Hand-over after the visit to the parts warehouse

They run their own fleet and pay for every repair. They want a battery-powered, driverless carrier that drives under a rack, lifts it and takes it away: 200 a year, in the middle price class.

**Racks**
- Up to 2000 kg, with the centre of gravity up to 50 mm off across and 100 mm along.
- Flat underside 400 mm above the floor, 1350 mm clear between the legs. The feet must come 50 mm off the floor, within 6 s.
- A code is fixed to the middle of each underside. Floor codes mark the routes; stop within 15 mm of them.

**Driving**
- Bays are entered sideways. The carrier must turn on the spot in 2.5 m.
- 1 m/s empty, 0.7 m/s laden. After an emergency stop, laden, it stands within 0.5 m.
- Level concrete with joint steps up to 3 mm, some oil and loose packing. Keep 20 mm clear under everything but the wheels.
- The goods lift allows 900 kg for the empty carrier.

**Power**
- Their chargers are 48 V. Eight hours' work, then two hours' charging.

**Safety**
- ISO 3691-4 applies. People walk in the same aisles, so it must detect them all round, and an emergency stop must be in reach on each side. No finger traps under the load platform.

**Repairs**
- No crane in the aisles. Fuses must be reached with the platform down, and the battery changed from the side onto a trolley.
- A dead carrier must be lowered and pushed away without its main power.

**Our works**
We cut, fold, weld and machine steel, and mould rubber, but can't cast polyurethane. This volume won't pay for large press tools, and our deburring drum takes nothing over 300 mm long.

The designer's answer:

## What 2000 kg and 400 mm ask for

The rack weighs 19.6 kN. With 800 kg for the carrier, the floor takes 27.5 kN. The moving deck adds about 160 kg, so the lift raises 21.2 kN.

I set the lowered height at 370 mm and the stroke at 100 mm. That leaves 30 mm to drive in and lifts the feet 70 mm. Wheels, steering, springs and lift must all share this height.

## Going sideways with a heavy rack

| Choice | Taken | Weighed | Why it loses |
|---|---|---|---|
| Travel | Two steered drive wheels, four castors | Two fixed drive wheels | Can't enter a bay sideways |
| | | Four roller wheels | 27.5/4 = 6.9 kN each on small rollers, over joints |
| Grip | Sprung drives | Drives fixed to the frame | With six rigid points, a dip under a drive takes its grip |
| Lift | Four upright cylinders | Scissors | Arms at 10° need 21.2/tan 10° = 120 kN of push |
| | | Four linked screws | 0.42 kW at the deck; plain screws at 35 % need 1.2 kW, and their shafts cross the bays |

The castors carry the rack; the drives only pull and steer. The worst castor takes about 7.1 kN with the rack off centre and the castors trailing sideways, against a rating of 9.8 kN.

## Fitting a drive under the deck

Heights above the floor:

- tyre to 200 mm
- drive plate 216 to 228
- ring gear to 253
- carrier 265 to 280
- slip ring to 298, or 308 at full spring travel
- covers 310 to 312
- deck ribs from 337, deck top 370

The 25 mm between covers and ribs keeps fingers safe. A whole hand fits under the raised deck, so lowering stops while the scanners see anyone within reach: the safety controller opens the contactors, the pump stops and the holding valves shut. Whether the rack's legs can hide someone from them is to be tested. Nothing is left above the carrier for springs, so they sit in the tops of the cups that hold the ball bushes.

**Springs.** Four a drive, 6 mm wire, 50 mm outside, seven working coils: 22 N/mm × 29 mm = 640 N each. With the unit's own weight of about 0.7 kN, a wheel presses with about 3.25 kN. Two take 6.5 kN of the empty carrier's 7.8 kN, so much stiffer springs would lift it off its castors.

**Traction.** A 4.8 Nm motor through 25:1 gives about 108 Nm after losses, or 1.08 kN at the 100 mm radius. Two give 2.16 kN. Rolling drag at 2 % is 0.55 kN, and 0.3 m/s² takes 0.84 kN more. The hub gearbox is rated at 160 Nm, and the middle of the tyre lies between the centres of its two taper bearings.

**Steering.** Turning a standing wheel takes about 0.8 × 4.1 kN × 20 mm = 66 Nm with the springs fully pressed. The gearbox's 40 Nm × 102/18 gives 227 Nm before losses. The pinion has a bearing at each end, so the gearbox supplies only torque. The range is ±120°. A slip ring through the slewing ring spares the motor leads from twisting.

**Tyre.** Oil on the floor and our own rubber press settle it: hard NBR, 200 × 80 mm, cured on a grooved and knurled steel rim. Carbon black in the rubber lets it earth the carrier.

## Lifting level

Four 40 mm bores give 5027 mm², so 21.2 kN needs 4.2 MPa. With the rack off centre, the worst ram carries 7.4 kN at 5.9 MPa, under the 7 MPa relief. A stroke takes 503 cm³, which is 5 s at 6 l/min.

A four-section flow divider feeds the rams evenly. A holding valve on each cylinder keeps its corner up if a line fails. Rams only push. Four 40 mm posts in 100 mm bronze bushes place the deck and take side loads. Each ram has a shoulder that meets its gland at 100 mm, so the end thrust stays in the cylinder.

## A frame of interlocked plates

Two 12 mm beams, 217 mm high, take the load from the lift to the castors. A ram sits 280 mm inboard of a castor's swivel, whose wheels can trail 40 mm further out: 7.4 kN × 0.32 m = 2.37 kNm. At the halving slots only 108.5 mm of height remains, W = 23.5 cm³, so 101 MPa in S355.

The deck is 8 mm plate on 25 mm square ribs. A spread load bends it by 1.13 kNm between the two rows of rams, on about 28 cm³ beside the openings: 40 MPa.

Welding pulls plates out of true, so castor seats, lift pads and shaft bosses are machined on the finished frame.

## Making 200 a year

| Pieces | Material | Process and what it asks |
|---|---|---|
| Frame, deck plate | S355 | Laser-cut; tabs and slots place the frame's main plates |
| Shells, covers | DC01, 2 mm | Laser, brush, brake, rolled corners; one small pressed corner for each end shell |
| Carriers, drive plates | S355 | Laser, weld, then bore in one set-up |
| Shafts, rams, posts | C45 | Turn, harden, grind, hard chrome |
| Ring gear, pinion | 42CrMo4 | Turn and hob; pinion hardened |
| Steering mount | 6061-T6 | Milled from block |
| Rim, tyre | S355, NBR | Turned; moulded on |
| Safety-edge rails | 6063-T6 | Extruded C with a foot, sawn; at the corners the C alone, bent |
| Lamp lenses, camera window | Acrylic | Milled; laser-cut |

Castors, slewing rings, hub gearboxes, motors, power pack, valves, battery, scanners and servo drives are bought.

Skirts, side panels, covers and the long plates of frame, deck and carriers are too long for the drum, so their edges are rounded with a hand-held brush while flat.

## People, codes and wires

Two 270° scanners stand at opposite corners. Safety edges run round both ends and along the sides until they meet, 2 mm apart. In a 250 mm gap at mid-side a foot would go unfelt. Each side has a sunk emergency stop. One camera reads floor codes; another reads the rack through a window and a 240 mm deck hole.

Most electrics lie on two plates in the centre bay. Leads from the ends run in four trays outboard of the cylinders. Each end shell's leads plug in from above. Two hoses leave the power pack; the other oil lines are 8 mm steel tube.

## Building and repairing it

Weld and machine the frame, then fit castors and shafts. Each drive is built on the bench and lowered onto its four shafts. Cylinders, guides, power pack, electrics and leads follow, then rails, battery, shells and covers. The deck goes on last, and its post collars are screwed from below.

In the aisle, the centre cover slides out sideways under the lowered deck, and a hand then goes down to the fuses through the deck's 240 mm hole. The battery slides out once its leads, a side panel and two screws are off. A hand pump behind a hatch lowers the deck. A release unit with its own battery opens the brakes.

## Check against the brief

| Target | Verdict |
|---|---|
| 2000 kg, off centre | Met by calculation for the lift: 5.9 of 7 MPa. Missed for the castors if one hangs free; see below |
| Under 400 mm, between 1350 mm | Met: 370 and 1200 mm |
| Feet up 50 mm in 6 s | Met by calculation: 70 mm, 5 s |
| Within 15 mm of a code | To be tested |
| Sideways; turn in 2.5 m | Met: 2.18 m, twice (√(510² + 860²) + 90) |
| 1 and 0.7 m/s | Met by calculation: 1.2 empty; laden to be driven at 0.7, under a safety limit of 0.8 |
| Stand within 0.5 m | To be tested. Brakes give 2.5 kN and drag 0.55 kN: 0.22 m from 0.7 m/s, plus reaction. That takes a friction of 0.38, so the test must include oil |
| 3 mm joints | Missed when creeping with 2000 kg; rolling over them to be tested; see below |
| 20 mm underneath | Met: 26 mm at the wheel bracket. An earthing strap would drag on the floor, so the drive tyres conduct instead; their path to the frame, through greased bearings, is to be tested |
| 900 kg | Met as drawn: frame 270, deck 160, drives 140, shells 60, battery 48, castors 47 and the rest 115 make about 840 kg, 0.4 kN more than the loads above assume. Stronger castors come on top, so the sum must be redone with them |
| 48 V, 8 h, charge in 2 h | Voltage met; times to be tested. 3.84 kWh allows 480 W on average; charging needs 40 A, contacts carry 60 A |
| ISO 3691-4 | To be assessed; a stop on each side and 25 mm finger gaps are in place. Missed for someone lying down: the scanners look out above 277 mm, over the standard's 200 mm high test piece, and a 20 mm safety edge is too thin to stop behind. The scanners must move down, with their guards and the skirts' notches |
| Repairs without crane or main power | Met for battery, lowering, and pushing the way its wheels point. Missed for turning them: each turntable needs sockets for a long bar, pushed in from the end through the 40 mm under the floor plate, against 66 Nm plus gearbox and motor drag. How the bar gets past the tyre at every steering angle has to be worked out, and the drag tested. Fuses to be tested: the hand must pass the camera and leads under the deck hole |
| Middle price | Not costed; bought units and our hours have to be added up before release |

Weak spots that remain:

- **Joints.** With the rack off centre, two laden castors meeting a 3 mm step together carry 12.5 kN and need about 3.2 kN even if their tyres flatten by 1 mm; with it centred, 2.9 kN. Grip at a friction of 0.4 is only 2.6 kN, so creeping over fails. Rolling over at 0.3 m/s is easier. So after a stop there the computer makes it back off 0.2 m and take a run, which reaches 0.3 m/s in 0.15 m at 0.3 m/s²: 126 J against at most 2 × 7.1 kN × 3 mm = 43 J.
- **Dips.** With a wheel 10 mm low, its grip falls to about 1 kN, below the brake's 1.25 kN, and it may skid. With no grip there at all, 1.8 kN still stops it from 0.7 m/s in 0.38 m, plus reaction. The safety limit stays at 0.8 m/s, so that 0.7 doesn't trip it; from there, with that 1 kN, 2.8 kN takes 0.32 m, plus reaction.
- **Rigid frame.** If one castor hung free, two others could carry 10.4 kN each, above their rating. The floor must be level. Castors with a higher rating are needed, set by this case with the rack off centre; they may cost height.

The model that follows has neither these castors nor the sockets for hand steering, nor the lower scanners. I won't release it before all three are worked out and the earthing through the tyres is tested.

design.py (build123d, millimetres) builds the pieces and their assembly, and ends with product, the parts list, where each made piece names the folder of its shop programs. Part 1 of 5:

FILE: design.py
"""Heavy-duty underride lifting robot: two steered and sprung drive wheels, four castors, a hydraulic deck for 2000 kg."""

from functools import cache
from math import acos, asin, cos, degrees, hypot, pi, radians, sin, sqrt, tan

from build123d import *


def grid(xs, ys):
    return [(x, y) for x in xs for y in ys]


def pm(*values):
    """Each value on both sides of zero."""
    return [side * v for v in values for side in (-1, 1)]


def polar(r, angle):
    return r * cos(radians(angle)), r * sin(radians(angle))


def bolt_circle(d, count, start=0):
    return [polar(d / 2, start + 360 * k / count) for k in range(count)]


def about(centres, offsets):
    return [(x + u, y + v) for x, y in centres for u, v in offsets]


# ---------------------------------------------------------------- sizes
# x runs across the robot and y along it; the front is at -y. The far end and side repeat the near ones, turned about z
LENGTH, WIDTH, HEIGHT, CLEARANCE, CORNER_R = 1900, 1200, 370, 40, 90
CORNER_X, CORNER_Y = WIDTH / 2 - CORNER_R, LENGTH / 2 - CORNER_R
CLEAR_HOLE = {3: 3.4, 4: 4.5, 5: 5.5, 6: 6.6, 8: 9, 10: 11, 12: 13.5, 16: 17.5}
SLACK_HOLE = {5: 6.5, 6: 7.5, 8: 10}  # where a welded shell meets the welded frame
PITCH = {3: 0.5, 4: 0.7, 5: 0.8, 6: 1, 8: 1.25, 10: 1.5, 12: 1.75, 16: 2, 20: 2.5}
LEAD_IN, PLAY, PRESS = 0.5, 0.06, 0.08  # chamfer, running clearance and interference on a diameter
EDGE_BREAK = 0.4
CLOSURE, PLATED_PLAY = 0.06, 0.08  # what a bush's bore loses as it is pressed in; clearance of a shaft before its chrome

# Shells
SHEET, BEND_R, SKIN_R = 2, 2, 82
SKIN_X, SKIN_Y = CORNER_X + SKIN_R, CORNER_Y + SKIN_R
SKIRT_Z, CREASE_Z, BEVEL, LIP_Z = 69, 248, 25, 310
SHELF_Z = CREASE_Z + BEVEL
MITRE = SHEET * tan(radians(22.5))
SETBACK = (BEND_R + SHEET) * tan(radians(22.5))
SHELF_R = SKIN_R - BEVEL - SETBACK
UPPER_X, UPPER_Y, UPPER_CUT, LIP_W, SHELF_LAP, COVER_INSET = 502, 852, 80, 32, 6, 5
SEAM_Y, SEAM_GAP, SEAM_SCREW, SEAM_SCREW_Z, SEAM_SINK_D = 536, 0.5, 15, (102, 164, 226), 20
STRIP_W, STRIP_H, STRIP_T = 28, 156, 3  # backing behind the sunk seam screws
COVER_SCREW_X, COVER_SCREW_Y, CLINCH_D = 485, 835, 6.4
LIP_HOLES = grid(pm(130, 390), [-COVER_SCREW_Y]) + grid(pm(COVER_SCREW_X), [-680])
PANEL_HOLES_Y = pm(20, 240, 460)
COVER_SEAM_Y, COVER_SLOT, WIRE_HOLE = 380, 48, 26  # the covers part under the deck, and are slotted for its rams and posts
COVER_HOLES = LIP_HOLES + grid(pm(COVER_SCREW_X), [y for y in PANEL_HOLES_Y if y < -COVER_SEAM_Y])
CENTRE_HOLES = grid(pm(COVER_SCREW_X), [y for y in PANEL_HOLES_Y if abs(y) < COVER_SEAM_Y])
GLASS_D, GLASS_T, GLASS_OPENING, GLASS_HOLES = 186, 4, 140, bolt_circle(164, 4, 225)  # over the rack camera
CONTROL_Z, POCKET_R, PANEL_HOLE = 166, 8, 22.3
RECESS_W, RECESS_H, RECESS_DEPTH, BUTTON_PITCH = 272, 62, 45, 43
BUTTON_X = [BUTTON_PITCH * (k - 2.5) for k in range(6)]  # power, mode, reset, brake release, start, pause
BEZEL_W, BEZEL_H, BEZEL_GAP = 302, 92, 0.2  # the flush panel round the controls, and its seam
STOP_POCKET, STOP_DEPTH, STOP_X, STOP_Y = 80, 48, 345, 742
CONTACT_BLOCK, CONTACT_NECK, CONTACT_ROOM = (30, 40, 45), 7, 5  # a 22 mm control behind its panel (IEC 60947-5-1), and the room round it
WELL_X, WELL_Z, WELL_D, WELL_DEPTH, WELL_WALL = 448, 90, 22, 45, 3
LAMP_X, LAMP_L, LAMP_W, LAMP_UP = 328, 192, 20, 18
LENS_L, LENS_W, LENS_T, LENS_R, LENS_ROOM, LENS_SCREW_X = 218, 28, 8, 4, (186, 20, 4), 102
LENS_WINDOW = (LAMP_L - 0.6, LAMP_W - 0.6)
NOTCH_W, NOTCH_Z = 92, 228
ANTENNA, ANTENNA_Y, ANTENNA_Z = 36, 745, 190
HATCH_Y, HATCH_W, HATCH_TOP, HATCH_SCREW, HATCH_SCREW_Z = 383, 205, 140, 84, 102
HATCH_TAB, HATCH_TAB_T, HATCH_TAB_STEP = (44, 36), 10, 16
HATCH_H, HATCH_RISE = HATCH_TOP - 1 - SKIRT_Z, (SKIRT_Z + HATCH_TOP - 1) / 2 - HATCH_SCREW_Z  # its middle lies this far above its screws
PUMP_HATCH = (-30, 140)  # a fifth hatch, in the left side, covers the hand pump
GRILLE_Y, GRILLE_Z, GRILLE_HOLE, GRILLE_STEP = -260, 197, 5, 10
SPEAKER_STUD = 45
SCREEN_X, SCREEN_W, SCREEN_H, SCREEN_STUDS = -325, 156, 96, grid(pm(90), pm(36))
CHARGE_W, CHARGE_H, CHARGE_Z, CHARGE_SCREWS = 140, 56, 112, grid(pm(82), pm(18))
ISOLATOR, ISOLATOR_X, ISOLATOR_DEPTH, ISOLATOR_SCREWS = 64, 170, 79, grid(pm(40), [0])
EDGE_H, EDGE_D, EDGE_GAP = 28, 20, 2
RAIL_D, RAIL_H, RAIL_WALL, RAIL_MOUTH, RAIL_FOOT, RAIL_FOOT_T = 10, 24, 2, 14, 20, 3
RAIL_LEG, RAIL_LEG_SCREW, RAIL_GAP, EDGE_LEAD_Z, EDGE_LEAD_HOLE = 50, 35, 1, 58, 5  # the bent rails at the corners
END_RAIL, SIDE_RAIL = 2 * (CORNER_X - RAIL_LEG - RAIL_GAP), CORNER_Y - RAIL_LEG - RAIL_GAP - EDGE_GAP / 2
END_RAIL_HOLES, SIDE_RAIL_HOLES = pm(130, 390), pm(100, 290)
SIDE_RAIL_Y = EDGE_GAP / 2 + SIDE_RAIL / 2
SCANNER, SCANNER_BACK, SCANNER_Z, SCANNER_BASE_H, HOOD_D, HOOD_H = 60, 44, 240, 37, 48, 49
GUARD_T, GUARD_Z, GUARD_W, GUARD_REACH, GUARD_STEM, GUARD_FOOT = 5, 334, 76, 42, 44, 38
GUARD_BEND_R, GUARD_HOLES, SCANNER_SCREWS = 7.5, grid([-SCANNER_BACK - 26], pm(13)), grid(pm(14), [SCANNER_Z + 18])

# Deck
DECK_W, DECK_L, DECK_R, DECK_EDGE, DECK_HOLE, WINDOW, WINDOW_Y, WINDOW_CORNER = 900, 1600, 70, 30, 240, (120, 100), 480, 6
DECK_T, DECK_RIM_T, RIB, RIB_L = 8, 4, 25, 1560  # ribs, pads and keepers all stay a finger's 25 above the covers (ISO 13854)
RIB_OFFSET, CROSS_RIB_Y, DECK_PAD_T, DECK_PAD_L = 50, pm(200, 600), 20, 180
DECK_BAND, SEAT_DEPTH, SEAT_R = 63, 10, 11  # the faced band of a deck pad, and its seats for a ram and a post
KEEPER, KEEPER_T, KEEPER_BORE, KEEPER_HOLES, KEEPER_TAP = (62, 76), 6, 42, grid(pm(20), pm(28)), 12  # the plate under a post's head
KEEPER_SCREW, KEEPER_SCREW_L, KEEPER_SINK_D = 6, 16, 13.44  # ISO 10642
COLLAR_ARC = 359.8  # the rolled ring under the hole is welded shut
DECK_UNDER = HEIGHT - DECK_T

FLOOR_T, FLOOR_R, BEAM_T, MEMBER_T, PAD_T = 8, 60, 12, 10, 15
FLOOR_Z, FLOOR_X, FLOOR_Y = CLEARANCE + FLOOR_T, CORNER_X + FLOOR_R, CORNER_Y + FLOOR_R
BEAM_X, CROSS_Y, OUTRIGGER_Y, END_Y, MEMBER_X, FRAME_TOP = 280, 295, 570, 855, 545, 265
BEAM_OUT, HALVING_Z = BEAM_X + BEAM_T / 2, (FLOOR_Z + FRAME_TOP) / 2
TAB, TAB_H, TAB_PLAY, BEAM_TABS, CROSS_TABS, END_TABS = 40, 6, 0.2, pm(150, 800), pm(180, 430), pm(220, 400)
WINDOW_Z, WINDOW_H, WINDOW_R = 160, 130, 25
BEAM_WINDOWS, CROSS_WINDOWS, FINGERS = pm(140, 440), pm(390), (0, *pm(COVER_SEAM_Y, 720))
GROMMET_AT, GROMMET_HOLE, GROMMET_WALL, GROMMET_LIP = (-142, 196), 32, 3, 4  # the one opening between a wheel bay and the electrics
DRIVE_Y, DRIVE_BAY_D, CASTOR_X, CASTOR_Y, CASTOR_BAY_D, CASTOR_H = 580, 536, 420, 700, 244, 175
CASTOR_PAD_X, CASTOR_SEAT_D, CASTOR_HOLES, FACING = 505, 220, grid(pm(52.5), pm(70)), 1
CASTOR_PAD_UNDER, JIG_HOLE, JIG_AT = CASTOR_H - FACING, 8, ((-110, -100), (60, 105))
CASTOR_PAD_Z = CASTOR_PAD_UNDER + PAD_T
SEAM_POST_T, SEAM_POST_W = 10, 76
SEAM_POST_X = SKIN_X - SHEET - STRIP_T - SEAM_POST_T
LUG_T, LUG_SIZE, WELD_GAP = 12, (44, 62), 0.4
EYE_D, EYE_X, EYE_Z, EYE_THREAD, EYE_TAP, EYE_BAR_T, EYE_BAR_H = 45, SKIN_X - SHEET - 1, 104, 20, 36, 15, 100
CAMERA_HOLE = 70

CASTOR_D, CASTOR_TYRE, CASTOR_GAP, CASTOR_TRAIL, CASTOR_PLATE, CASTOR_AXLE = 125, 40, 30, 40, (140, 175, 14), 25

TRAVEL, SHAFT_SPAN, SHAFT_D, SHAFT_TOP, BOSS_D = 10, 220, 30, 270, 56
SHAFT_FOOT_D, SHAFT_FOOT_H, SHAFT_FLATS, SHAFT_PILOT, SHAFT_PILOT_L = 42, 6, 36, 22, 7
SHAFT_BOLT, SHAFT_TAP, CAP_TAP, BOLT_ACCESS = 12, 27, 34, 32
SHAFTS = grid(pm(SHAFT_SPAN), pm(SHAFT_SPAN))
CUP_D, CUP_BORE, CUP_WEB, CUP_COLLAR, CUP_COLLAR_T = 64, 54, 6, 70, 4
BUSH_D, BUSH_L, BUSH_Z, CLIP_GROOVE, CLIP_T = 45, 64, 82, (47.5, 2), 1.75  # two ball bushes LM30UU a cup, on a circlip DIN 472
CUP_Z, BUSH_TOP = FLOOR_Z + PAD_T + TRAVEL, BUSH_Z + 2 * BUSH_L
SPRING_D, SPRING_WIRE, SPRING_COILS, SPRING_FREE, SPRING_Z, SPRING_L = 50, 6, 7, 111, BUSH_TOP + CUP_WEB, 82
CAP_Z, CAP_T, CAP_STEM, CAP_SINK, CAP_SINK_D = SPRING_Z + SPRING_L, 6, 36, 14, 20
CARRIER_Z, CARRIER_T, CARRIER_D, CARRIER_ARM, CARRIER_PILOT = 265, 15, 300, 86, 2
CARRIER_TOP = CARRIER_Z + CARRIER_T
CLAMP, CLAMP_Y, CLAMP_FOOT, CLAMP_HOLES, CLAMP_WAYS = (64, 16, 18), 132, 6, grid(pm(25), [0]), {12: 0, 7: 12, 5: -11}  # ways: a lead's diameter, and its x
SLIP_D, SLIP_FLANGE, SLIP_Z, SLIP_EAR_T, SLIP_CAP_H, SLIP_BOX_Y, SLIP_SCREWS = 78, 88, 232, 4, 18, 46, grid(pm(50), [0])
SLIP_HOLE = SLIP_D + PLAY  # it centres the stator on the steering axis
SLIP_RACE = (62, SLIP_Z + 4, SLIP_Z + 11)  # the rotor's own bearing: its diameter and its two faces

STEER_RANGE, STEER_STOP, STEER_GEARBOX = 120, 125, 40
MODULE, GEAR_TEETH, PINION_TEETH, BACKLASH = 2.5, 102, 18, 0.12
PINION_X = -MODULE * (GEAR_TEETH + PINION_TEETH) / 2
GEAR_Z, GEAR_W, GEAR_WEB, GEAR_BORE, PINION_Z, PINION_W = 228, 25, 8, 165, 227, 27
SLEW_D, SLEW_RACE, SLEW_BORE, SLEW_H, SLEW_OUTER_PCD, SLEW_INNER_PCD = 210, 146, 90, 27, 187, 113
SLEW_OUTER_HOLES, SLEW_INNER_HOLES = bolt_circle(SLEW_OUTER_PCD, 8, 22.5), bolt_circle(SLEW_INNER_PCD, 8, 22.5)
DOG_R, DOG_HEAD = 113.5, 13
STOP_HOLES = [polar(DOG_R, a) for a in pm(STEER_STOP + 2 * degrees(asin(DOG_HEAD / 2 / DOG_R)))]
SWITCH_HOLES, SWITCH_L, SWITCH_GAP = [polar(DOG_R, a) for a in pm(STEER_RANGE)], 30, 1.5
MOUNT_Z, MOUNT_FLOOR, MOUNT_W, MOUNT_SLOT, MOUNT_BACK, MOUNT_FRONT, MOUNT_LEG = 214, 12, 124, 68, -44, 26, 20
MOUNT_SCREWS, MOUNT_DOWELS, MOUNT_TAP, DOWEL, DOWEL_L = grid((-33, 9), pm(48)), grid([-12], pm(48)), 18, 6, 20
DOWEL_SLOT = (DOWEL + PLAY, 9)  # the first dowel places the mount; the second only clocks it, in a slot that points at the first
BAND_R, BAND_Z, BAND_ARC, COVER_SCREWS, COVER_TAP = 133, 227, 320, grid(pm(48), [16]), 10  # the guards of ring gear and pinion
STEER_FRAME, GEARBOX_L, GEARBOX_PILOT, GEARBOX_HOLES = 60, 68, 40, bolt_circle(52, 4, 45)  # planetary gearbox, size 60
GEARBOX_PILOT_H, GEARBOX_REACH, GEARBOX_KEY_L, GEARBOX_SINK, GEARBOX_SINK_D = 3, 35, 25, 6, 10
BEARING_BORE, BEARING_D, BEARING_W, BEARING_SPLIT, BALL_TRACK, BEARING_FIT = 25, 37, 7, 28.8, (27, 2.5), 0.01  # ball bearing 6805 on a journal k5, in a seat H7
END_PLAY = 0.4  # of the pinion with its bearings, between the gearbox's spigot and the floor of the carrier's seat
BEARING_ABUTMENTS, BEARING_SEAT, BEARING_RELIEF, BEARING_Z = (28, 32), BEARING_W + END_PLAY, BEARING_W + 2, (GEARBOX_PILOT_H, CARRIER_Z - MOUNT_Z)
STEER_MOTOR_L, STEER_PILOT, STEER_HOLES, STEER_SHAFT, KEY, KEY_TOP = 98, 50, bolt_circle(70, 4, 45), 14, 5, 9.3  # 60 frame servo; DIN 6885 key

# Traction, all; the pieces on the axle have their z along it, from the middle of the tyre
WHEEL_D, WHEEL_W, TYRE_R, RIM_D, RIM_RECESS, RIM_SINK, HUB_RATIO = 200, 80, 6, 170, 162, 7, 25
RIM_GROOVES, RIM_GROOVE_W, RIM_GROOVE_D = (-24, -12, 0), 6, 164  # they and a knurl key the tread
HUB_D, HUB_FLANGE, HUB_FLANGE_Z, HUB_FLANGE_T, RIM_HOLES = 120, 160, 8, 14, bolt_circle(140, 8)
HUB_HOLES, HUB_SINK, HUB_SINK_D, TAPER_BORE, TAPER_D, TAPER_W, TAPER_Z = bolt_circle(122, 4), 11, 18, 70, 100, 20, (-19, 6)
BRACKET_X, BRACKET_T, BRACKET_W, BRACKET_NOTCH, PLATE_T, PLATE_R = 45, 20, 148, (50, 24), 12, 121
BRACKET_TABS, PLATE_PILOT = 80, 3  # across the two tabs that place the bracket in its plate; the height of the plate's spigot in the ring gear
PLATE_SLOT, PLATE_SLOT_R, SLIP_FOOT, SLIP_FOOT_Z = (98, 48), 6, 47.5, 212  # it takes the slip ring's rotor round
PLATE_SLOT_X, PLATE_JIG_HOLES = (PLATE_SLOT[0] - PLATE_SLOT[1]) / 2, grid([0], pm(52))
NOTCH_WAYS, NOTCH_LEAD_Z = {12: -12, 7: 5, 5: 16}, 221  # a lead's diameter and its y; where the leads leave the rotor
PLATE_Z, MOTOR_Z = GEAR_Z - PLATE_T, BRACKET_X + BRACKET_T
GUSSET_T, GUSSET_L, GUSSET_H = 8, 80, 34
MOTOR_FRAME, MOTOR_PILOT, MOTOR_SHAFT, MOTOR_HOLES = 110, 95, 19, bolt_circle(130, 4, 45)  # 110 frame servo
MOTOR_KEY, MOTOR_KEY_TOP = 6, 12.3  # DIN 6885
MOTOR_FLANGE, MOTOR_L, BRAKE_L, ENCODER_L = 12, 135, 35, 20

STROKE, LIFT_X, RAM_Y, GUIDE_Y, LIFT_PAD = 100, 340, 420, 510, (108, 196)
LIFT_Z, LIFT_MID = FLOOR_Z + PAD_T, (RAM_Y + GUIDE_Y) / 2
BASE, BASE_H, BASE_PILOT, BASE_HOLES = 76, 36, 3, grid(pm(28), pm(28))
PORT_D, PORT_PITCH, PORT_CORE, PORT_DEPTH, PORT_REACH, PASSAGE = 13.157, 1.337, 11.8, 14, 45, 10  # G1/4, ISO 228
BORE, BARREL_D, BARREL_TOP, EASED_D, EASED_Z = 40, 50, 290, 40.6, (108, 110)  # the bore is eased where the weld draws it in
ROD_PORT_Z, ROD_PORT_OUT, ROD_PORT_HOLE, PORT_BOSS_D, BANJO_H, BANJO_DROP = 255, 44, 6, 22, 18, 28
BARREL_Z = LIFT_Z + BASE_H - BASE_PILOT
GLAND_THREAD, GLAND_PITCH, GLAND_SPIGOT, GLAND_D, GLAND_H, GLAND_PINS = 44, 1.5, 14, 54, 16, bolt_circle(45, 2)
GLAND_NECK, GLAND_NOSE, MOUTH_D, MOUTH_L, O_RING = 42, 30, 46, 4, (41, 2.5)
RELIEF, SEAL_PASS, SEAL_CONE = 4, GLAND_THREAD - GLAND_PITCH, (242, 246)  # the seal passes clear of thread and port, and a cone closes it
ROD_D, PISTON_D, PISTON_Z, PISTON_L = 28, 39.5, BARREL_Z + 3, 38  # under a lowered deck each piston runs on to its base, which evens the four and drives out the air
RAM_STOP_D, RAM_STOP_Z = 36, BARREL_TOP - GLAND_NOSE - STROKE  # this shoulder meets the gland, so each cylinder ends its own stroke
SEAL_ROOT, SEAL_Z, SEAL_W, SEAL_LIP, ROD_SEAL_Z, ROD_SEAL_W, WIPER_D, WIPER_H = 32, 115, 16, 0.6, 1, 6, 36, 5
DECK_SEAT = DECK_UNDER - DECK_PAD_T + FACING
DECK_REST = DECK_SEAT + SEAT_DEPTH
VALVE, VALVE_FOOT, VALVE_PORTS, FITTING_H = (70, 56, 30), 16, (23, -23, 0), 20  # ports: lift line, lowering line, the cylinder's rod side
POST_D, POST_Z, POST_TAP, POST_HEAD_D, POST_FLATS, POST_HEAD_Z = 40, 92, 26, 48, 42, DECK_SEAT + 0.3
RAM_SEAT, POST_SEAT = ROD_D + 3, (POST_HEAD_D + 1, POST_FLATS + 1)  # the posts place the deck; the rams have more room
COLLAR_D, COLLAR_T, COLLAR_FOOT_D, COLLAR_WEB = 50, 10, 36, 15
GUIDE_D, GUIDE_BORE, GUIDE_LIP, GUIDE_BUSH_D, GUIDE_BUSH_L, GUIDE_TOP = 64, 52, 5, 50, 100, LIP_Z - 2
GUIDE_STOP = POST_Z + STROKE + 3  # the collars stay this short of the lips, which only keep the deck from tipping off
GUIDE_SEAT, GUIDE_PILOT, GUIDE_SPIGOT = 3, 2, 60  # the recess in a lift pad, and the housing's spigot in it
GUIDE_FLANGE, GUIDE_FLANGE_T, GUIDE_HOLES, GUIDE_VENT = 88, 11, grid(pm(32), pm(32)), 24  # the collar's screw goes in through the vent
LIFT_SWITCH_Z = (POST_Z - 3, POST_Z + STROKE - 7)
WIRE_AT, WIRE_CASE, MAGNET_D, MAGNET_H = (-LIFT_X, -CASTOR_Y), (60, 56, 100), 20, 5

BAY_X, TRAY_W, TRAY_L, TRAY_H = 420, 250, 560, 18
BATTERY, BATTERY_FOOT, BATTERY_HOLES, POLE_H = (236, 490, 195), 4, grid([100], pm(260)), 30
RUNNER_T, RUNNER_END, RUNNER_TOP, RUNNER_TAP, RUNNER_HOOK = 20, 548, CLEARANCE + EDGE_H + 2, 14, (15, 12)  # the battery slides out over the safety edge
BATTERY_POLES = grid([-70], (-50, 10, 110, 180))  # management, charge, minus, plus
PACK_X, PACK_Z, PACK_D, PACK_HOLES, MOUNT_RUBBER = -455, 142, 120, grid(pm(72), pm(60)), (25, 20)
HAND_PUMP, PUMP_LEVER, HAND_VALVE = (-14, -16), (-110, 110), (14, 18)  # y and z from the pack's axis; the lever's x and its length
PACK_PORT, HOSE_R, HOSE_END = (40, 40, 73), 75, 45  # an elbow's mouth, from the pack's axis; DN6 hose (EN 857) and its ferrule
DIVIDER_X, DIVIDER_Y, DIVIDER, DIVIDER_PORTS = -332, 40, (56, 150, 80), grid([0], (-54, -18, 18, 54))
MANIFOLD_Y, MANIFOLD, MANIFOLD_PORTS = -115, (56, 60, 55), grid(pm(14), pm(14))
INLET_Z, INLET_L, OUTLET_H, BLOCK_EAR, BLOCK_FOOT, BLOCK_SCREW_X = 40, 14, 18, 24, 6, 19
DUCT_X, DUCT_W, DUCT_H, DUCT_T, DUCT_OVER, DUCT_TAP = 440, 90, 24, 1.5, 35, 11
BAY_Z = FLOOR_Z + SHEET

PLATE_W, PLATE_L, PLATE_Y, EPLATE_T, PLATE_HOLES = 526, 228, 166, 6, grid(pm(253), pm(104))
UNIT_Z, UNIT_EAR, UNIT_FOOT, PLUG_H = FLOOR_Z + EPLATE_T, 12, 3, 10
UNITS = {  # case width, length and height; sockets along it; places on its plate
    "Traction drive": ((50, 170, 110), 11, [(-212, 0), (-152, 0)]),
    "Steering drive": ((40, 170, 95), 11, [(-98, 0), (-48, 0)]),
    "Distribution block": ((34, 78, 48), 7, [(4, 56)]),
    "Fuse block": ((34, 78, 48), 7, [(4, -56)]),
    "Contactor": ((56, 76, 66), 3, [(72, -56), (72, 56)]),
    "Fuse holder": ((32, 80, 44), 2, [(138, -56)]),
    "Precharge relay": ((30, 60, 36), 3, [(138, 56)]),
    "Converter": ((70, 80, 42), 4, [(204, -56)]),
    "Breaker block": ((56, 78, 50), 8, [(204, 56)]),
    "Computer": ((140, 170, 58), 8, [(-168, 0)]),
    "Safety controller": ((76, 170, 92), 20, [(-48, 0)]),
    "Network switch": ((36, 150, 88), 5, [(20, 0)]),
    "Brake resistor": ((30, 170, 40), 2, [(226, 0)]),
    "Brake release": ((90, 130, 62), 7, [(-180, 0)]),  # it lies across the floor, between the two plates
}
CONTROL_UNITS = ("Computer", "Safety controller", "Network switch", "Brake resistor")
POWER_UNITS = [name for name in UNITS if name not in (*CONTROL_UNITS, "Brake release")]
RELEASE_HOLES = about(UNITS["Brake release"][2], grid(pm((UNITS["Brake release"][0][1] + UNIT_EAR) / 2), [0]))
BOARD, BOARD_R, BOARD_T, BOARD_AT, BOARD_HOLES, SPACER_H = (140, 180), 4, 1.6, (124, 0), grid(pm(64), (-84, 0, 84)), 10
BOARD_PLUGS = grid(pm(56), [19 * (k - 3.5) for k in range(8)])
HAT_W, HAT_L, HAT_Z, HAT_T, HAT_FOOT, HAT_HOLES = 130, 76, 170, 3, 30, grid(pm(83), pm(22))
CAMERA, CAMERA_H, CAMERA_HOLES = 56, 58, grid(pm(37), [0])
TRIM_WALL, TRIM_H, TRIM_GRIP, BEAM_TRIM, BEAM_TRIM_Y, CROSS_TRIM = 2, 14, 0.5, 210, 165, 300
JUNCTION, JUNCTION_SCREWS, JUNCTION_PORTS, PORT_H = (56, 172, 22), grid([0], pm(93)), grid(pm(13), [21 * (k - 3.5) for k in range(8)]), 12
JUNCTION_OUT = 14  # from the castor's axis, clear of the cable tray


# ---------------------------------------------------------------- features
UP = (Align.CENTER, Align.CENTER, Align.MIN)
CUT = Mode.SUBTRACT


def disc(d, z0, z1, mode=Mode.ADD, at=((0, 0),)):
    """A round boss or hole between two heights, at each of the places."""
    with Locations(*[(x, y, min(z0, z1)) for x, y in at]):
        Cylinder(d / 2, abs(z1 - z0), align=UP, mode=mode)


def block(xs, ys, zs, mode=Mode.ADD):
    with Locations((min(xs), min(ys), min(zs))):
        Box(*(abs(b - a) for a, b in (xs, ys, zs)), align=(Align.MIN,) * 3, mode=mode)


def holes(d, at):
    with Locations(*at):
        Circle(d / 2, mode=CUT)


def opening(w, h, r, *at):
    with Locations(*at):
        RectangleRounded(w, h, r, mode=CUT)


def outline(*points, mode=Mode.ADD):
    Polygon(*points, align=None, mode=mode)


def blind_tap(d, depth, place):
    """A tapped hole that goes down from place, with its core drilled three pitches deeper."""
    with Locations(place):
        disc(d, 0, -depth, CUT)
        disc(d - PITCH[d], 0, -depth - 3 * PITCH[d], CUT)


def rims(part, *circles):
    """The round edges of the given diameters and heights."""
    return [e for e in part.edges().filter_by(GeomType.CIRCLE) if any(abs(2 * e.radius - d) < 0.005 and abs(e.arc_center.Z - z) < 0.005 for d, z in circles)]


def bent(points, t=SHEET, r=BEND_R):
    """The section of bent sheet that lies to the left of a line through the points; r is the inside radius."""
    line = [Vector(p) for p in points]
    ways = [(b - a).normalized() for a, b in zip(line, line[1:])]
    lefts = [Vector(-w.Y, w.X) for w in ways]
    other = [p + (a + b) * (t / (1 + a.dot(b))) for p, a, b in zip(line, lefts[:1] + lefts, lefts + lefts[-1:])]
    outer = [a.cross(b).Z > 0 for a, b in zip(ways, ways[1:])]
    with BuildSketch() as section:
        with BuildLine():
            FilletPolyline(*line, radius=[r + t * o for o in outer])
            FilletPolyline(*other, radius=[r + t * (not o) for o in outer])
            Line(line[0], other[0])
            Line(line[-1], other[-1])
        make_face()
    return section.sketch


def pull(section, plane, start, end, mode=Mode.ADD):
    extrude(plane.offset(start) * section, end - start, dir=plane.z_dir, mode=mode)


def gear_teeth(teeth):
    """Involute teeth of 20 degrees, the first on +x."""
    pitch_r = MODULE * teeth / 2
    base_r, tip_r, root_r = pitch_r * cos(radians(20)), pitch_r + MODULE, pitch_r - 1.25 * MODULE

    def half(r):
        roll = acos(min(base_r / r, 1))
        return degrees((pi * MODULE / 2 - BACKLASH) / (2 * pitch_r) + tan(radians(20)) - radians(20) - tan(roll) + roll)

    start = max(base_r, root_r)
    flank = [start + (tip_r - start) * (k / 4) ** 1.5 for k in range(5)]
    edges = []
    for a in (360 * k / teeth for k in range(teeth)):
        for side in (-1, 1):
            edges.append(Edge.make_spline([Vector(polar(r, a + side * half(r))) for r in flank]))
            if start > root_r:
                edges.append(Edge.make_line(*(polar(r, a + side * half(start)) for r in (root_r, start))))
        edges.append(Edge.make_three_point_arc(*(polar(tip_r, a + side * half(tip_r)) for side in (-1, 0, 1))))
        edges.append(Edge.make_three_point_arc(*(polar(root_r, a + b) for b in (half(start), 180 / teeth, 360 / teeth - half(start)))))
    return Face(Wire(edges))


# Faces of the front shell, each with z outward and the height as y
FRONT = Plane.XZ.offset(SKIN_Y)
RIGHT = Plane.YZ.offset(SKIN_X)
LEFT = Plane((-SKIN_X, 0, 0), x_dir=(0, -1, 0), z_dir=(-1, 0, 0))
FRONT_BEVEL = Plane((0, -SKIN_Y, CREASE_Z), x_dir=(1, 0, 0), z_dir=(0, -1, 1))
RIGHT_BEVEL = Plane((SKIN_X, 0, CREASE_Z), x_dir=(0, 1, 0), z_dir=(1, 0, 1))
SCANNER_AT = Pos(CORNER_X, -CORNER_Y) * Rot(Z=-45)
SHELL_END = SEAM_Y + SEAM_GAP


# ---------------------------------------------------------------- shells
def skirt(windows, studs=()):
    """The rolled wall of an end shell, with the windows and stud holes of its end face."""
    section = bent([(-SKIN_X, -SHELL_END), (-SKIN_X, -SKIN_Y), (SKIN_X, -SKIN_Y), (SKIN_X, -SHELL_END)], r=SKIN_R - SHEET)
    notch = degrees(asin(NOTCH_W / 2 / SKIN_R))
    with BuildPart() as p:
        pull(section, Plane.XY, SKIRT_Z, CREASE_Z - MITRE)
        with BuildSketch(FRONT):
            with Locations((STOP_X, CONTROL_Z)):
                RectangleRounded(STOP_POCKET, STOP_POCKET, POCKET_R)
            with Locations(*grid(pm(WELL_X), [WELL_Z])):
                Circle(WELL_D / 2)
            for x, z, w, h in windows:
                with Locations((x, z)):
                    RectangleRounded(w, h, POCKET_R)
            for at in studs:
                with Locations(at):
                    Circle(2)
        with BuildSketch(LEFT):
            with Locations((STOP_Y, CONTROL_Z)):
                RectangleRounded(STOP_POCKET, STOP_POCKET, POCKET_R)
            with Locations(*grid([SEAM_Y + SEAM_SCREW], SEAM_SCREW_Z)):
                Circle(SEAM_SINK_D / 2)
        with BuildSketch(RIGHT):
            with Locations((-ANTENNA_Y, ANTENNA_Z)):
                RectangleRounded(ANTENNA, ANTENNA, 3)
            with Locations(*grid([-SEAM_Y - SEAM_SCREW], SEAM_SCREW_Z)):
                Circle(SEAM_SINK_D / 2)
        extrude(amount=-SHEET, mode=CUT)
        with BuildSketch(Plane(SCANNER_AT).offset(NOTCH_Z)):
            outline((0, 0), polar(2 * SKIN_R, -notch), polar(2 * SKIN_R, notch))
        extrude(amount=BEVEL, mode=CUT)
    return p.part


@cache
def make_front_skirt():
    return skirt([(0, CONTROL_Z, BEZEL_W + 2 * BEZEL_GAP, BEZEL_H + 2 * BEZEL_GAP)])


@cache
def make_button_bezel():
    """It carries the button pocket, and lies flush in the skirt, to which it is stitched from behind."""
    with BuildPart() as p:
        with BuildSketch():
            RectangleRounded(BEZEL_W, BEZEL_H, POCKET_R - BEZEL_GAP)
            opening(RECESS_W, RECESS_H, POCKET_R, (0, 0))
        extrude(amount=SHEET)
    return p.part


@cache
def make_rear_skirt():
    # windows for the touchscreen, the charging contacts and the isolator
    windows = [(SCREEN_X, CONTROL_Z, SCREEN_W, SCREEN_H), (0, CHARGE_Z, CHARGE_W + 4, CHARGE_H + 4), (ISOLATOR_X, CHARGE_Z, ISOLATOR - 4, ISOLATOR - 4)]
    return skirt(windows, about([(SCREEN_X, CONTROL_Z)], SCREEN_STUDS))


def octagon(inset, end):
    """The front half of the upper wall's plan, from y = -end round to y = -end."""
    x, y, cut = UPPER_X - inset, UPPER_Y - inset, UPPER_CUT - inset * (2 - sqrt(2))
    return [(-x, -end), (-x, cut - y), (cut - x, -y), (x - cut, -y), (x, cut - y), (x, -end)]


def bevel_section(centre, flat):
    """The bevel and its bend, about a corner's centre, with a length of the shelf."""
    foot = MITRE / sqrt(2)
    return bent([(centre + SKIN_R - foot, CREASE_Z + foot), (centre + SKIN_R - BEVEL, SHELF_Z), (centre + SHELF_R - flat, SHELF_Z)])


@cache
def make_shoulder():
    """The shelf of an end shell, with the bevel folded down on three sides."""
    stop = NOTCH_W / sqrt(2) - SHELF_R  # where the notch crosses the bends, from the corner's centre
    point = SKIN_R * sin(radians(45) - asin(NOTCH_W / 2 / SKIN_R))
    slope = (MITRE, BEVEL * sqrt(2) - SETBACK)
    with BuildPart() as p:
        pull(bevel_section(CORNER_X, 1), Plane.XZ, SHELL_END, CORNER_Y + point)
        pull(bevel_section(CORNER_X, 1), Plane.XZ.rotated((0, 0, 180)), -CORNER_Y, -SHELL_END)
        pull(bevel_section(CORNER_Y, 1), Plane.XZ.rotated((0, 0, -90)), -CORNER_X - point, CORNER_X)
        for plane, way, corner in ((FRONT_BEVEL, 1, CORNER_X), (RIGHT_BEVEL, -1, CORNER_Y)):  # two bevels run out at the scanner's notch
            tip, root = way * (corner + point), way * (corner - stop - 1)
            with BuildSketch(plane.offset(1)):
                outline(*[(tip, slope[0]), (tip, slope[1] + 6), (root, slope[1] + 6), (root, slope[1] - 0.5)][::way])
            extrude(amount=-8, mode=CUT)
        with BuildSketch(Plane.XY.offset(SHELF_Z - SHEET)):
            RectangleRounded(2 * (CORNER_X + SHELF_R), 2 * (CORNER_Y + SHELF_R), SHELF_R)
            split(bisect_by=Plane.XZ.offset(SHELL_END))
            outline(*octagon(SHELF_LAP, SHELL_END), mode=CUT)
            with Locations(SCANNER_AT * Pos(NOTCH_W - 60, 0)):
                Rectangle(2 * NOTCH_W, NOTCH_W, mode=CUT)
        extrude(amount=SHEET)
        with BuildSketch(FRONT_BEVEL):
            with Locations(*grid(pm(LAMP_X), [LAMP_UP])):
                RectangleRounded(LAMP_L, LAMP_W, 2)
        extrude(amount=-SHEET, mode=CUT)
    return p.part


@cache
def make_bevel_corner():
    """A pressed quarter cone that carries the bevel round the corner without a scanner."""
    foot = MITRE / sqrt(2)
    with BuildPart() as p:
        with BuildSketch(Plane.XZ):
            add(bevel_section(0, 1))
            outline((SKIN_R - SHEET, CREASE_Z - MITRE), (SKIN_R - foot, CREASE_Z - MITRE), (SKIN_R - foot, CREASE_Z + foot))
        revolve(axis=Axis.Z, revolution_arc=90)
        disc(2 * SHELF_R, CREASE_Z, SHELF_Z, CUT)
    return p.part


@cache
def make_upper_wall():
    with BuildPart() as p:
        pull(bent(octagon(0, SHELL_END)), Plane.XY, SHELF_Z, LIP_Z - SHEET)
    return p.part


@cache
def make_lip():
    with BuildPart() as p:
        with BuildSketch():
            outline(*octagon(0, SHELL_END))
            outline(*octagon(LIP_W, SHELL_END), mode=CUT)
            fillet(vertices().filter_by_position(Axis.Y, -LENGTH, -SHELL_END - 1), BEND_R + SHEET)
            holes(CLINCH_D, LIP_HOLES)
        extrude(amount=SHEET)
    return p.part


def pan(w, h, floor, rim):
    """Adds a pan folded from one sheet, w by h inside; its corners are relieved, and its walls nearly meet."""
    for a, b, plane in ((w, h, Plane.XZ), (h, w, Plane.YZ)):
        out, low = a / 2 + SHEET, floor - SHEET
        pull(bent([(-out, rim), (-out, low), (out, low), (out, rim)]), plane, BEND_R - b / 2, b / 2 - BEND_R)
    for side in (-1, 1):
        block((side * w / 2, side * (w / 2 + SHEET)), pm(h / 2 - 0.2), (floor + BEND_R, rim))
        block(pm(w / 2 - 0.2), (side * h / 2, side * (h / 2 + SHEET)), (floor + BEND_R, rim))


def pocket(w, h, depth, at):
    """A pan behind a window, with the window's outer face at z = 0 and panel holes at the given x."""
    with BuildPart() as p:
        pan(w, h, -depth, -SHEET)
        disc(PANEL_HOLE, -depth - SHEET, -depth, CUT, grid(at, [0]))
    return p.part


@cache
def make_button_pocket():
    return pocket(RECESS_W, RECESS_H, RECESS_DEPTH, BUTTON_X)


@cache
def make_stop_pocket():
    return pocket(STOP_POCKET, STOP_POCKET, STOP_DEPTH, [0])


@cache
def make_screw_well():
    d = WELL_D + 2 * WELL_WALL
    with BuildPart() as p:
        disc(d, 0, WELL_DEPTH)
        disc(WELL_D, WELL_WALL, WELL_DEPTH, CUT)
        disc(SLACK_HOLE[8], 0, WELL_WALL, CUT)
        chamfer(rims(p, (d, 0)), LEAD_IN)
    return p.part


@cache
def make_seam_strip():
    with BuildPart() as p:
        with BuildSketch():
            RectangleRounded(STRIP_W, STRIP_H, 3)
            holes(SLACK_HOLE[6], [(0, z - SEAM_SCREW_Z[1]) for z in SEAM_SCREW_Z])
        extrude(amount=STRIP_T)
    return p.part


def side_panel(*more_hatches):
    half = SEAM_Y - SEAM_GAP
    section = bent([(SKIN_X, SKIRT_Z), (SKIN_X, CREASE_Z), (SKIN_X - BEVEL, SHELF_Z), (UPPER_X, SHELF_Z), (UPPER_X, LIP_Z), (UPPER_X - LIP_W, LIP_Z)])
    grille = [at for k in range(4) for at in bolt_circle(2 * k * GRILLE_STEP, max(6 * k, 1))]
    with BuildPart() as p:
        pull(section, Plane.XZ, -half, half)
        with BuildSketch(RIGHT):
            with Locations(*grid(pm(HATCH_Y), [HATCH_TOP / 2])):
                RectangleRounded(HATCH_W, HATCH_TOP, 4)
            for y, z in more_hatches:
                with Locations((y, z + HATCH_RISE)):
                    RectangleRounded(HATCH_W, HATCH_H + 2, 4)
            with Locations(*grid(pm(SEAM_Y - SEAM_SCREW), SEAM_SCREW_Z)):
                Circle(SEAM_SINK_D / 2)
            with Locations(*about([(GRILLE_Y, GRILLE_Z)], grille)):
                Circle(GRILLE_HOLE / 2)
            with Locations(*about([(GRILLE_Y, GRILLE_Z)], grid(pm(SPEAKER_STUD), [0]))):
                Circle(2)
        extrude(amount=-SHEET, mode=CUT)
        disc(CLINCH_D, LIP_Z - SHEET, LIP_Z, CUT, grid([COVER_SCREW_X], PANEL_HOLES_Y))
    return p.part


@cache
def make_side_panel():
    return side_panel()


@cache
def make_left_side_panel():
    return side_panel(PUMP_HATCH)


@cache
def make_hatch():
    with BuildPart() as p:
        with BuildSketch():
            with Locations((0, HATCH_RISE)):
                RectangleRounded(HATCH_W - 2, HATCH_H, 3)
            holes(SEAM_SINK_D, grid(pm(HATCH_SCREW), [0]))
        extrude(amount=SHEET)
    return p.part


@cache
def make_hatch_strip():
    with BuildPart() as p:
        with BuildSketch():
            RectangleRounded(STRIP_W, STRIP_W, 3)  # backing behind a sunk hatch screw
            holes(CLEAR_HOLE[6], [(0, 0)])
        extrude(amount=STRIP_T)
    return p.part


@cache
def make_hatch_tab():
    with BuildPart() as p:
        with BuildSketch():
            with Locations((10, 0)):
                RectangleRounded(*HATCH_TAB, 3)
            holes(6, [(0, 0)])
        extrude(amount=HATCH_TAB_T)
        block((-HATCH_TAB[0], HATCH_TAB_STEP), pm(HATCH_TAB[1]), (HATCH_TAB_T - STRIP_T, HATCH_TAB_T), CUT)
    return p.part


@cache
def make_top_cover():
    """Over a drive. With the deck raised it is drawn off toward its end of the robot."""
    with BuildPart() as p:
        with BuildSketch():
            outline(*octagon(COVER_INSET, COVER_SEAM_Y + SEAM_GAP))
            with Locations(*grid(pm(LIFT_X), [-COVER_SEAM_Y])):
                SlotCenterToCenter(2 * (GUIDE_Y - COVER_SEAM_Y), COVER_SLOT, rotation=90, mode=CUT)
            fillet([v for v in vertices() if abs(v.Y + GUIDE_Y) > 1], 3)
            holes(SLACK_HOLE[5], COVER_HOLES)
            holes(WIRE_HOLE, [WIRE_AT])
        extrude(amount=SHEET)
    return p.part


@cache
def make_centre_cover():
    """One closed sheet over electrics, battery and power pack. It slides out sideways under the lowered deck."""
    with BuildPart() as p:
        with BuildSketch():
            RectangleRounded(2 * (UPPER_X - COVER_INSET), 2 * (COVER_SEAM_Y - SEAM_GAP), 3)
            holes(SLACK_HOLE[5], CENTRE_HOLES)
            holes(GLASS_OPENING, [(0, 0)])  # for the rack camera
            holes(CLINCH_D, GLASS_HOLES)
        extrude(amount=SHEET)
    return p.part


@cache
def make_camera_window():
    with BuildPart() as p:
        with BuildSketch():
            Circle(GLASS_D / 2)
            holes(CLEAR_HOLE[5], GLASS_HOLES)
        extrude(amount=GLASS_T)
    return p.part


@cache
def make_lamp_lens():
    with BuildPart() as p:
        with BuildSketch():
            RectangleRounded(LENS_L, LENS_W, LENS_R)
            holes(3, grid(pm(LENS_SCREW_X), [0]))
        extrude(amount=LENS_T)
        with BuildSketch(Plane.XY.offset(LENS_T)):
            RectangleRounded(*LENS_WINDOW, 2)
        extrude(amount=SHEET)
        with BuildSketch():
            RectangleRounded(*LENS_ROOM[:2], 5)
        extrude(amount=LENS_ROOM[2], mode=CUT)
    return p.part


def circuit_board(w, l, r, at):
    with BuildPart() as p:
        with BuildSketch():
            RectangleRounded(w, l, r)
            holes(3.2, at)
        extrude(amount=BOARD_T)
    return p.part


@cache
def make_lamp_board():
    return circuit_board(LENS_L, LENS_W, LENS_R, grid(pm(LENS_SCREW_X), [0]))


def rail_section(foot=True):
    """An extruded C for the safety edge, with a foot that lies on the floor plate, whose edge is x = 0."""
    mid = CLEARANCE + EDGE_H / 2
    with BuildSketch() as section:
        with Locations((RAIL_D / 2, mid)):
            RectangleRounded(RAIL_D, RAIL_H, 1)
            Rectangle(RAIL_D - 2 * RAIL_WALL, RAIL_H - 2 * RAIL_WALL, mode=CUT)
        with Locations((RAIL_D, mid)):
            Rectangle(RAIL_D, RAIL_MOUTH, mode=CUT)
        if foot:
            with Locations((0, FLOOR_Z)):
                Rectangle(RAIL_FOOT, RAIL_FOOT_T, align=(Align.MAX, Align.MIN))
    return section.sketch


def rail(length, at):
    with BuildPart() as p:
        pull(rail_section(), Plane.XZ, -length / 2, length / 2)
        disc(CLEAR_HOLE[5], FLOOR_Z, FLOOR_Z + RAIL_FOOT_T, CUT, grid([-RAIL_FOOT / 2], at))
    return p.part


@cache
def make_end_rail():
    return rail(END_RAIL, END_RAIL_HOLES)


@cache
def make_side_rail():
    return rail(SIDE_RAIL, SIDE_RAIL_HOLES)


CORNER_RAIL_HOLES = [(FLOOR_R - RAIL_FOOT / 2, -RAIL_LEG_SCREW), (-RAIL_LEG_SCREW, FLOOR_R - RAIL_FOOT / 2)]
EDGE_LEAD = Plane((*polar(FLOOR_R, 45), EDGE_LEAD_Z), z_dir=(1, 1, 0))


@cache
def make_corner_rail():
    """The C without its foot, bent about the corner's centre, which is its origin. The safety edge's lead leaves through its back."""
    section = Pos(X=FLOOR_R) * rail_section(foot=False)
    with BuildPart() as p:
        revolve(Plane.XZ * section, Axis.Z, 90)
        pull(section, Plane.XZ, 0, RAIL_LEG)
        pull(section, Plane.YZ, -RAIL_LEG, 0)
        with Locations(EDGE_LEAD):
            disc(EDGE_LEAD_HOLE, -1, RAIL_WALL + 1, CUT)
    return p.part


@cache
def make_corner_foot():
    """It is stitched to the back of a corner rail, and screwed to the floor plate."""
    with BuildPart() as p:
        with BuildSketch():
            with Locations((-RAIL_LEG, -RAIL_LEG)):
                for r, mode in ((FLOOR_R, Mode.ADD), (FLOOR_R - RAIL_FOOT, CUT)):
                    RectangleRounded(2 * (RAIL_LEG + r), 2 * (RAIL_LEG + r), r, mode=mode)
                Rectangle(2 * (RAIL_LEG + FLOOR_R), 2 * (RAIL_LEG + FLOOR_R), align=Align.MIN, mode=Mode.INTERSECT)
            holes(CLEAR_HOLE[5], CORNER_RAIL_HOLES)
        extrude(amount=RAIL_FOOT_T)
    return p.part

@cache
def make_safety_edge():
    mid = CLEARANCE + EDGE_H / 2
    with BuildSketch() as section:
        with Locations((CORNER_R - EDGE_D / 2, mid)):
            RectangleRounded(EDGE_D, EDGE_H, 4)
        holes(3, grid([CORNER_R], (mid - 4.5, mid + 4.5)))
        with Locations((FLOOR_R + RAIL_D - 1, mid)):
            Rectangle(2 * RAIL_WALL, RAIL_MOUTH - 0.4)
        with Locations((FLOOR_R + RAIL_D / 2, mid)):
            Rectangle(RAIL_D - 2 * RAIL_WALL, RAIL_H - 2 * RAIL_WALL - 0.4)
    with BuildPart() as p:
        for x, turn in ((-CORNER_X, 180), (CORNER_X, 270)):
            revolve(Pos(x, -CORNER_Y) * Rot(Z=turn) * (Plane.XZ * section.sketch), Axis((x, -CORNER_Y, 0), (0, 0, 1)), 90)
        pull(section.sketch, Plane((CORNER_X, 0, 0), (1, 0, 0), (0, -1, 0)), EDGE_GAP / 2, CORNER_Y)
        pull(section.sketch, Plane((-CORNER_X, 0, 0), (-1, 0, 0), (0, 1, 0)), -CORNER_Y, -EDGE_GAP / 2)
        pull(section.sketch, Plane((0, -CORNER_Y, 0), (0, -1, 0), (-1, 0, 0)), -CORNER_X, CORNER_X)
    return p.part


@cache
def make_scanner_guard():
    """A Z of sheet: it stands on the castor pad, carries the scanner and roofs it."""
    back, start = -SCANNER_BACK, -SCANNER_BACK + GUARD_BEND_R + 3
    section = bent([(back - GUARD_FOOT, CASTOR_PAD_Z), (back, CASTOR_PAD_Z), (back, GUARD_Z - GUARD_T), (start, GUARD_Z - GUARD_T)], GUARD_T, GUARD_BEND_R)
    with BuildPart() as p:
        pull(section, Plane.XZ, -GUARD_STEM / 2, GUARD_STEM / 2)
        with BuildSketch(Plane.XY.offset(GUARD_Z - GUARD_T)):
            with Locations((start, 0)):
                Rectangle(GUARD_REACH - start, GUARD_W, align=(Align.MIN, Align.CENTER))
            fillet(vertices(), 8)
        extrude(amount=GUARD_T)
        disc(CLEAR_HOLE[6], CASTOR_PAD_Z, CASTOR_PAD_Z + GUARD_T, CUT, GUARD_HOLES)
        with Locations(Plane.YZ):
            disc(CLEAR_HOLE[4], back - GUARD_T, back, CUT, SCANNER_SCREWS)
    return p.part


# ---------------------------------------------------------------- deck
PAD_SEATS = grid([0], (RAM_Y - LIFT_MID, GUIDE_Y - LIFT_MID))


@cache
def make_deck_plate():
    with BuildPart() as p:
        with BuildSketch():
            RectangleRounded(DECK_W, DECK_L, DECK_R)
            holes(DECK_HOLE, [(0, 0)])
            opening(*WINDOW, WINDOW_CORNER, (0, WINDOW_Y))
        extrude(amount=DECK_T)
    return p.part


@cache
def make_deck_rim():
    x, y = DECK_W / 2, DECK_L / 2
    with BuildPart() as p:
        pull(bent([(-x, -0.2), (-x, -y), (x, -y), (x, -0.2)], DECK_RIM_T, DECK_R - DECK_RIM_T), Plane.XY, 0, DECK_EDGE - DECK_T)
    return p.part


@cache
def make_deck_collar():
    with BuildPart() as p:
        with BuildSketch(Plane.XZ):
            with Locations((DECK_HOLE / 2, 0)):
                Rectangle(DECK_RIM_T, DECK_EDGE - DECK_T, align=Align.MIN)
        revolve(axis=Axis.Z, revolution_arc=COLLAR_ARC)
    return p.part


@cache
def make_window_collar():
    """Half of the wall under the deck's window."""
    x, y = (size / 2 + DECK_RIM_T for size in WINDOW)
    with BuildPart() as p:
        pull(bent([(-x, -0.2), (-x, -y), (x, -y), (x, -0.2)], DECK_RIM_T, WINDOW_CORNER), Plane.XY, 0, DECK_EDGE - DECK_T)
    return p.part


def rib(length):
    with BuildPart() as p:
        with BuildSketch(Plane.YZ):
            Rectangle(RIB, RIB)
        extrude(amount=length / 2, both=True)
    return p.part


@cache
def make_long_rib():
    return rib(RIB_L)


@cache
def make_cross_rib():
    return rib(2 * (LIFT_X - RIB_OFFSET) - RIB)


@cache
def make_deck_pad():
    """Between two ribs. It only rests on its ram, so the deck comes down by no more than weight; a keeper shuts the post's head in."""
    floor = FACING + SEAT_DEPTH
    with BuildPart() as p:
        with BuildSketch():
            Rectangle(2 * RIB_OFFSET - RIB, DECK_PAD_L)
        extrude(amount=DECK_PAD_T)
        block(pm(DECK_BAND / 2), pm(DECK_PAD_L), (0, FACING), CUT)
        disc(RAM_SEAT, 0, floor, CUT, PAD_SEATS[:1])
        chamfer(rims(p, (RAM_SEAT, FACING)), 1)
        with BuildSketch():
            with Locations(PAD_SEATS[1]):
                RectangleRounded(*POST_SEAT, SEAT_R)
        extrude(amount=floor, mode=CUT)
        for x, y in about(PAD_SEATS[1:], KEEPER_HOLES):
            blind_tap(KEEPER_SCREW, KEEPER_TAP, Pos(x, y, FACING) * Rot(X=180))
    return p.part


@cache
def make_post_keeper():
    with BuildPart() as p:
        with BuildSketch():
            RectangleRounded(*KEEPER, 6)
            holes(KEEPER_BORE, [(0, 0)])
        extrude(amount=KEEPER_T)
        with Locations(*[(x, y, KEEPER_T) for x, y in KEEPER_HOLES]):
            CounterSinkHole(CLEAR_HOLE[KEEPER_SCREW] / 2, KEEPER_SINK_D / 2, counter_sink_angle=90)
    return p.part


# ---------------------------------------------------------------- frame
RAIL_HOLES = grid(END_RAIL_HOLES, pm(FLOOR_Y - RAIL_FOOT / 2)) + grid(pm(FLOOR_X - RAIL_FOOT / 2), pm(*(SIDE_RAIL_Y + y for y in SIDE_RAIL_HOLES)))
RAIL_HOLES += [at for x, y in CORNER_RAIL_HOLES for at in grid(pm(CORNER_X + x), pm(CORNER_Y + y))]
WIRE_HOLES = grid(pm(WIRE_CASE[0] / 2 + 8), [0])
DIVIDER_HOLES, MANIFOLD_HOLES = ([(side * BLOCK_SCREW_X, side * (size[1] + BLOCK_EAR) / 2) for side in (-1, 1)] for size in (DIVIDER, MANIFOLD))
OIL_HOLES = about([(DIVIDER_X, DIVIDER_Y)], DIVIDER_HOLES) + about([(DIVIDER_X, MANIFOLD_Y)], MANIFOLD_HOLES)
FLOOR_TAPS = {
    4: RELEASE_HOLES,
    5: RAIL_HOLES,
    6: about(grid([0], pm(PLATE_Y)), PLATE_HOLES) + HAT_HOLES,
    8: about([(PACK_X, 0)], PACK_HOLES) + OIL_HOLES,
}
END_TAPS = {5: about([(ISOLATOR_X, CHARGE_Z)], ISOLATOR_SCREWS), 6: about([(0, CHARGE_Z)], CHARGE_SCREWS)}
LIFT_TAPS = {10: about([(0, RAM_Y - LIFT_MID)], BASE_HOLES), 8: about([(0, GUIDE_Y - LIFT_MID)], GUIDE_HOLES)}
RIGHT_PAD_TAPS = {6: [tuple((Rot(Z=-45) * Pos(at)).position + (CORNER_X - CASTOR_X, CASTOR_Y - CORNER_Y))[:2] for at in GUARD_HOLES]}
LEFT_PAD_TAPS = {5: about([(0, -JUNCTION_OUT)], JUNCTION_SCREWS), 6: about([(WIRE_AT[0] + CASTOR_X, 0)], [(y, x) for x, y in WIRE_HOLES])}
CONTACT_W, CONTACT_H, CONTACT_REACH = CONTACT_BLOCK[0] + 3 * CONTACT_ROOM, CONTACT_BLOCK[1] + 2 * CONTACT_ROOM, STOP_DEPTH + SHEET + CONTACT_BLOCK[2] + CONTACT_ROOM
SEAM_TAPS = grid(pm(SEAM_SCREW), [z - SEAM_SCREW_Z[1] for z in SEAM_SCREW_Z])


def tabs(at):
    with Locations(*grid(at, [FLOOR_Z])):
        Rectangle(TAB, TAB_H, align=(Align.CENTER, Align.MAX))


def tapped(taps):
    for d, at in taps.items():
        holes(d, at)


@cache
def make_floor_plate():
    with BuildPart() as p:
        with BuildSketch():
            RectangleRounded(2 * FLOOR_X, 2 * FLOOR_Y, FLOOR_R)
            holes(DRIVE_BAY_D, grid([0], pm(DRIVE_Y)))
            holes(CASTOR_BAY_D, grid(pm(CASTOR_X), pm(CASTOR_Y)))
            holes(GUIDE_VENT, grid(pm(LIFT_X), pm(GUIDE_Y)))
            holes(BOLT_ACCESS, about(grid([0], pm(DRIVE_Y)), SHAFTS))
            holes(CAMERA_HOLE, [(0, 0)])
            with Locations(*grid(pm(BEAM_X), BEAM_TABS)):
                Rectangle(BEAM_T + TAB_PLAY, TAB + TAB_PLAY, mode=CUT)
            with Locations(*grid(CROSS_TABS, pm(CROSS_Y)), *grid(END_TABS, pm(END_Y))):
                Rectangle(TAB + TAB_PLAY, MEMBER_T + TAB_PLAY, mode=CUT)
            tapped(FLOOR_TAPS)
        extrude(amount=FLOOR_T)
    return p.part


@cache
def make_main_beam():
    with BuildPart() as p:
        with BuildSketch():
            with Locations((0, HALVING_Z)):
                Rectangle(2 * END_Y - MEMBER_T, FRAME_TOP - FLOOR_Z)
            with Locations(*grid(FINGERS, [FRAME_TOP])):  # these carry the top covers
                Trapezoid(70, LIP_Z - FRAME_TOP, 70, align=(Align.CENTER, Align.MIN))
            tabs(BEAM_TABS)
            opening(200, WINDOW_H, WINDOW_R, *grid(BEAM_WINDOWS, [WINDOW_Z]))
            with Locations(*grid(pm(CROSS_Y), [HALVING_Z])):
                Rectangle(MEMBER_T + TAB_PLAY, FRAME_TOP, align=(Align.CENTER, Align.MIN), mode=CUT)
        extrude(amount=BEAM_T)
    return p.part


@cache
def make_cross_member():
    with BuildPart() as p:
        with BuildSketch():
            with Locations((0, HALVING_Z)):
                Rectangle(2 * MEMBER_X, FRAME_TOP - FLOOR_Z)
            chamfer(vertices().group_by(Axis.Y)[-1], 45)
            tabs(CROSS_TABS)
            opening(170, WINDOW_H, WINDOW_R, *grid(CROSS_WINDOWS, [WINDOW_Z]))
            holes(GROMMET_HOLE, [GROMMET_AT])
            with Locations(*grid(pm(BEAM_X), [HALVING_Z])):
                Rectangle(BEAM_T + TAB_PLAY, FRAME_TOP, align=(Align.CENTER, Align.MAX), mode=CUT)
        extrude(amount=MEMBER_T)
        for x in pm(DUCT_X):
            blind_tap(5, DUCT_TAP, Pos(x, FRAME_TOP, MEMBER_T / 2) * Rot(X=-90))
    return p.part


@cache
def make_end_member():
    with BuildPart() as p:
        with BuildSketch():
            with Locations((0, FLOOR_Z)):
                Rectangle(2 * MEMBER_X, CASTOR_PAD_UNDER - FLOOR_Z, align=(Align.CENTER, Align.MIN))
            chamfer(vertices().group_by(Axis.Y)[-1], MEMBER_X - CASTOR_PAD_X)
            with Locations((0, HALVING_Z)):
                Rectangle(2 * BEAM_OUT, FRAME_TOP - FLOOR_Z)
            for x, w in ((0, 2 * BUTTON_X[-1] + CONTACT_W), (STOP_X, CONTACT_W)):  # the shell's contact blocks come down into these
                opening(w, 2 * (FRAME_TOP - CONTROL_Z) + CONTACT_H, POCKET_R, (x, FRAME_TOP))
            tabs(END_TABS)
            tapped(END_TAPS)
        extrude(amount=MEMBER_T)
    return p.part


@cache
def make_outrigger():
    low, high = SEAM_SCREW_Z[1] - STRIP_H / 2, SEAM_SCREW_Z[1] + STRIP_H / 2
    with BuildPart() as p:
        with BuildSketch():
            outline((BEAM_OUT, FLOOR_Z), (MEMBER_X, FLOOR_Z), (MEMBER_X, SKIRT_Z), (SEAM_POST_X, low), (SEAM_POST_X, high), (MEMBER_X, FRAME_TOP), (BEAM_OUT, FRAME_TOP))
            opening(170, 70, WINDOW_R, (CASTOR_X, 120))
        extrude(amount=MEMBER_T)
        blind_tap(5, DUCT_TAP, Pos(DUCT_X, FRAME_TOP, MEMBER_T / 2) * Rot(X=-90))
    return p.part


def jig_holes(side):
    """The welding jig's pins place a castor pad by these."""
    return [(side * x, y) for x, y in JIG_AT]
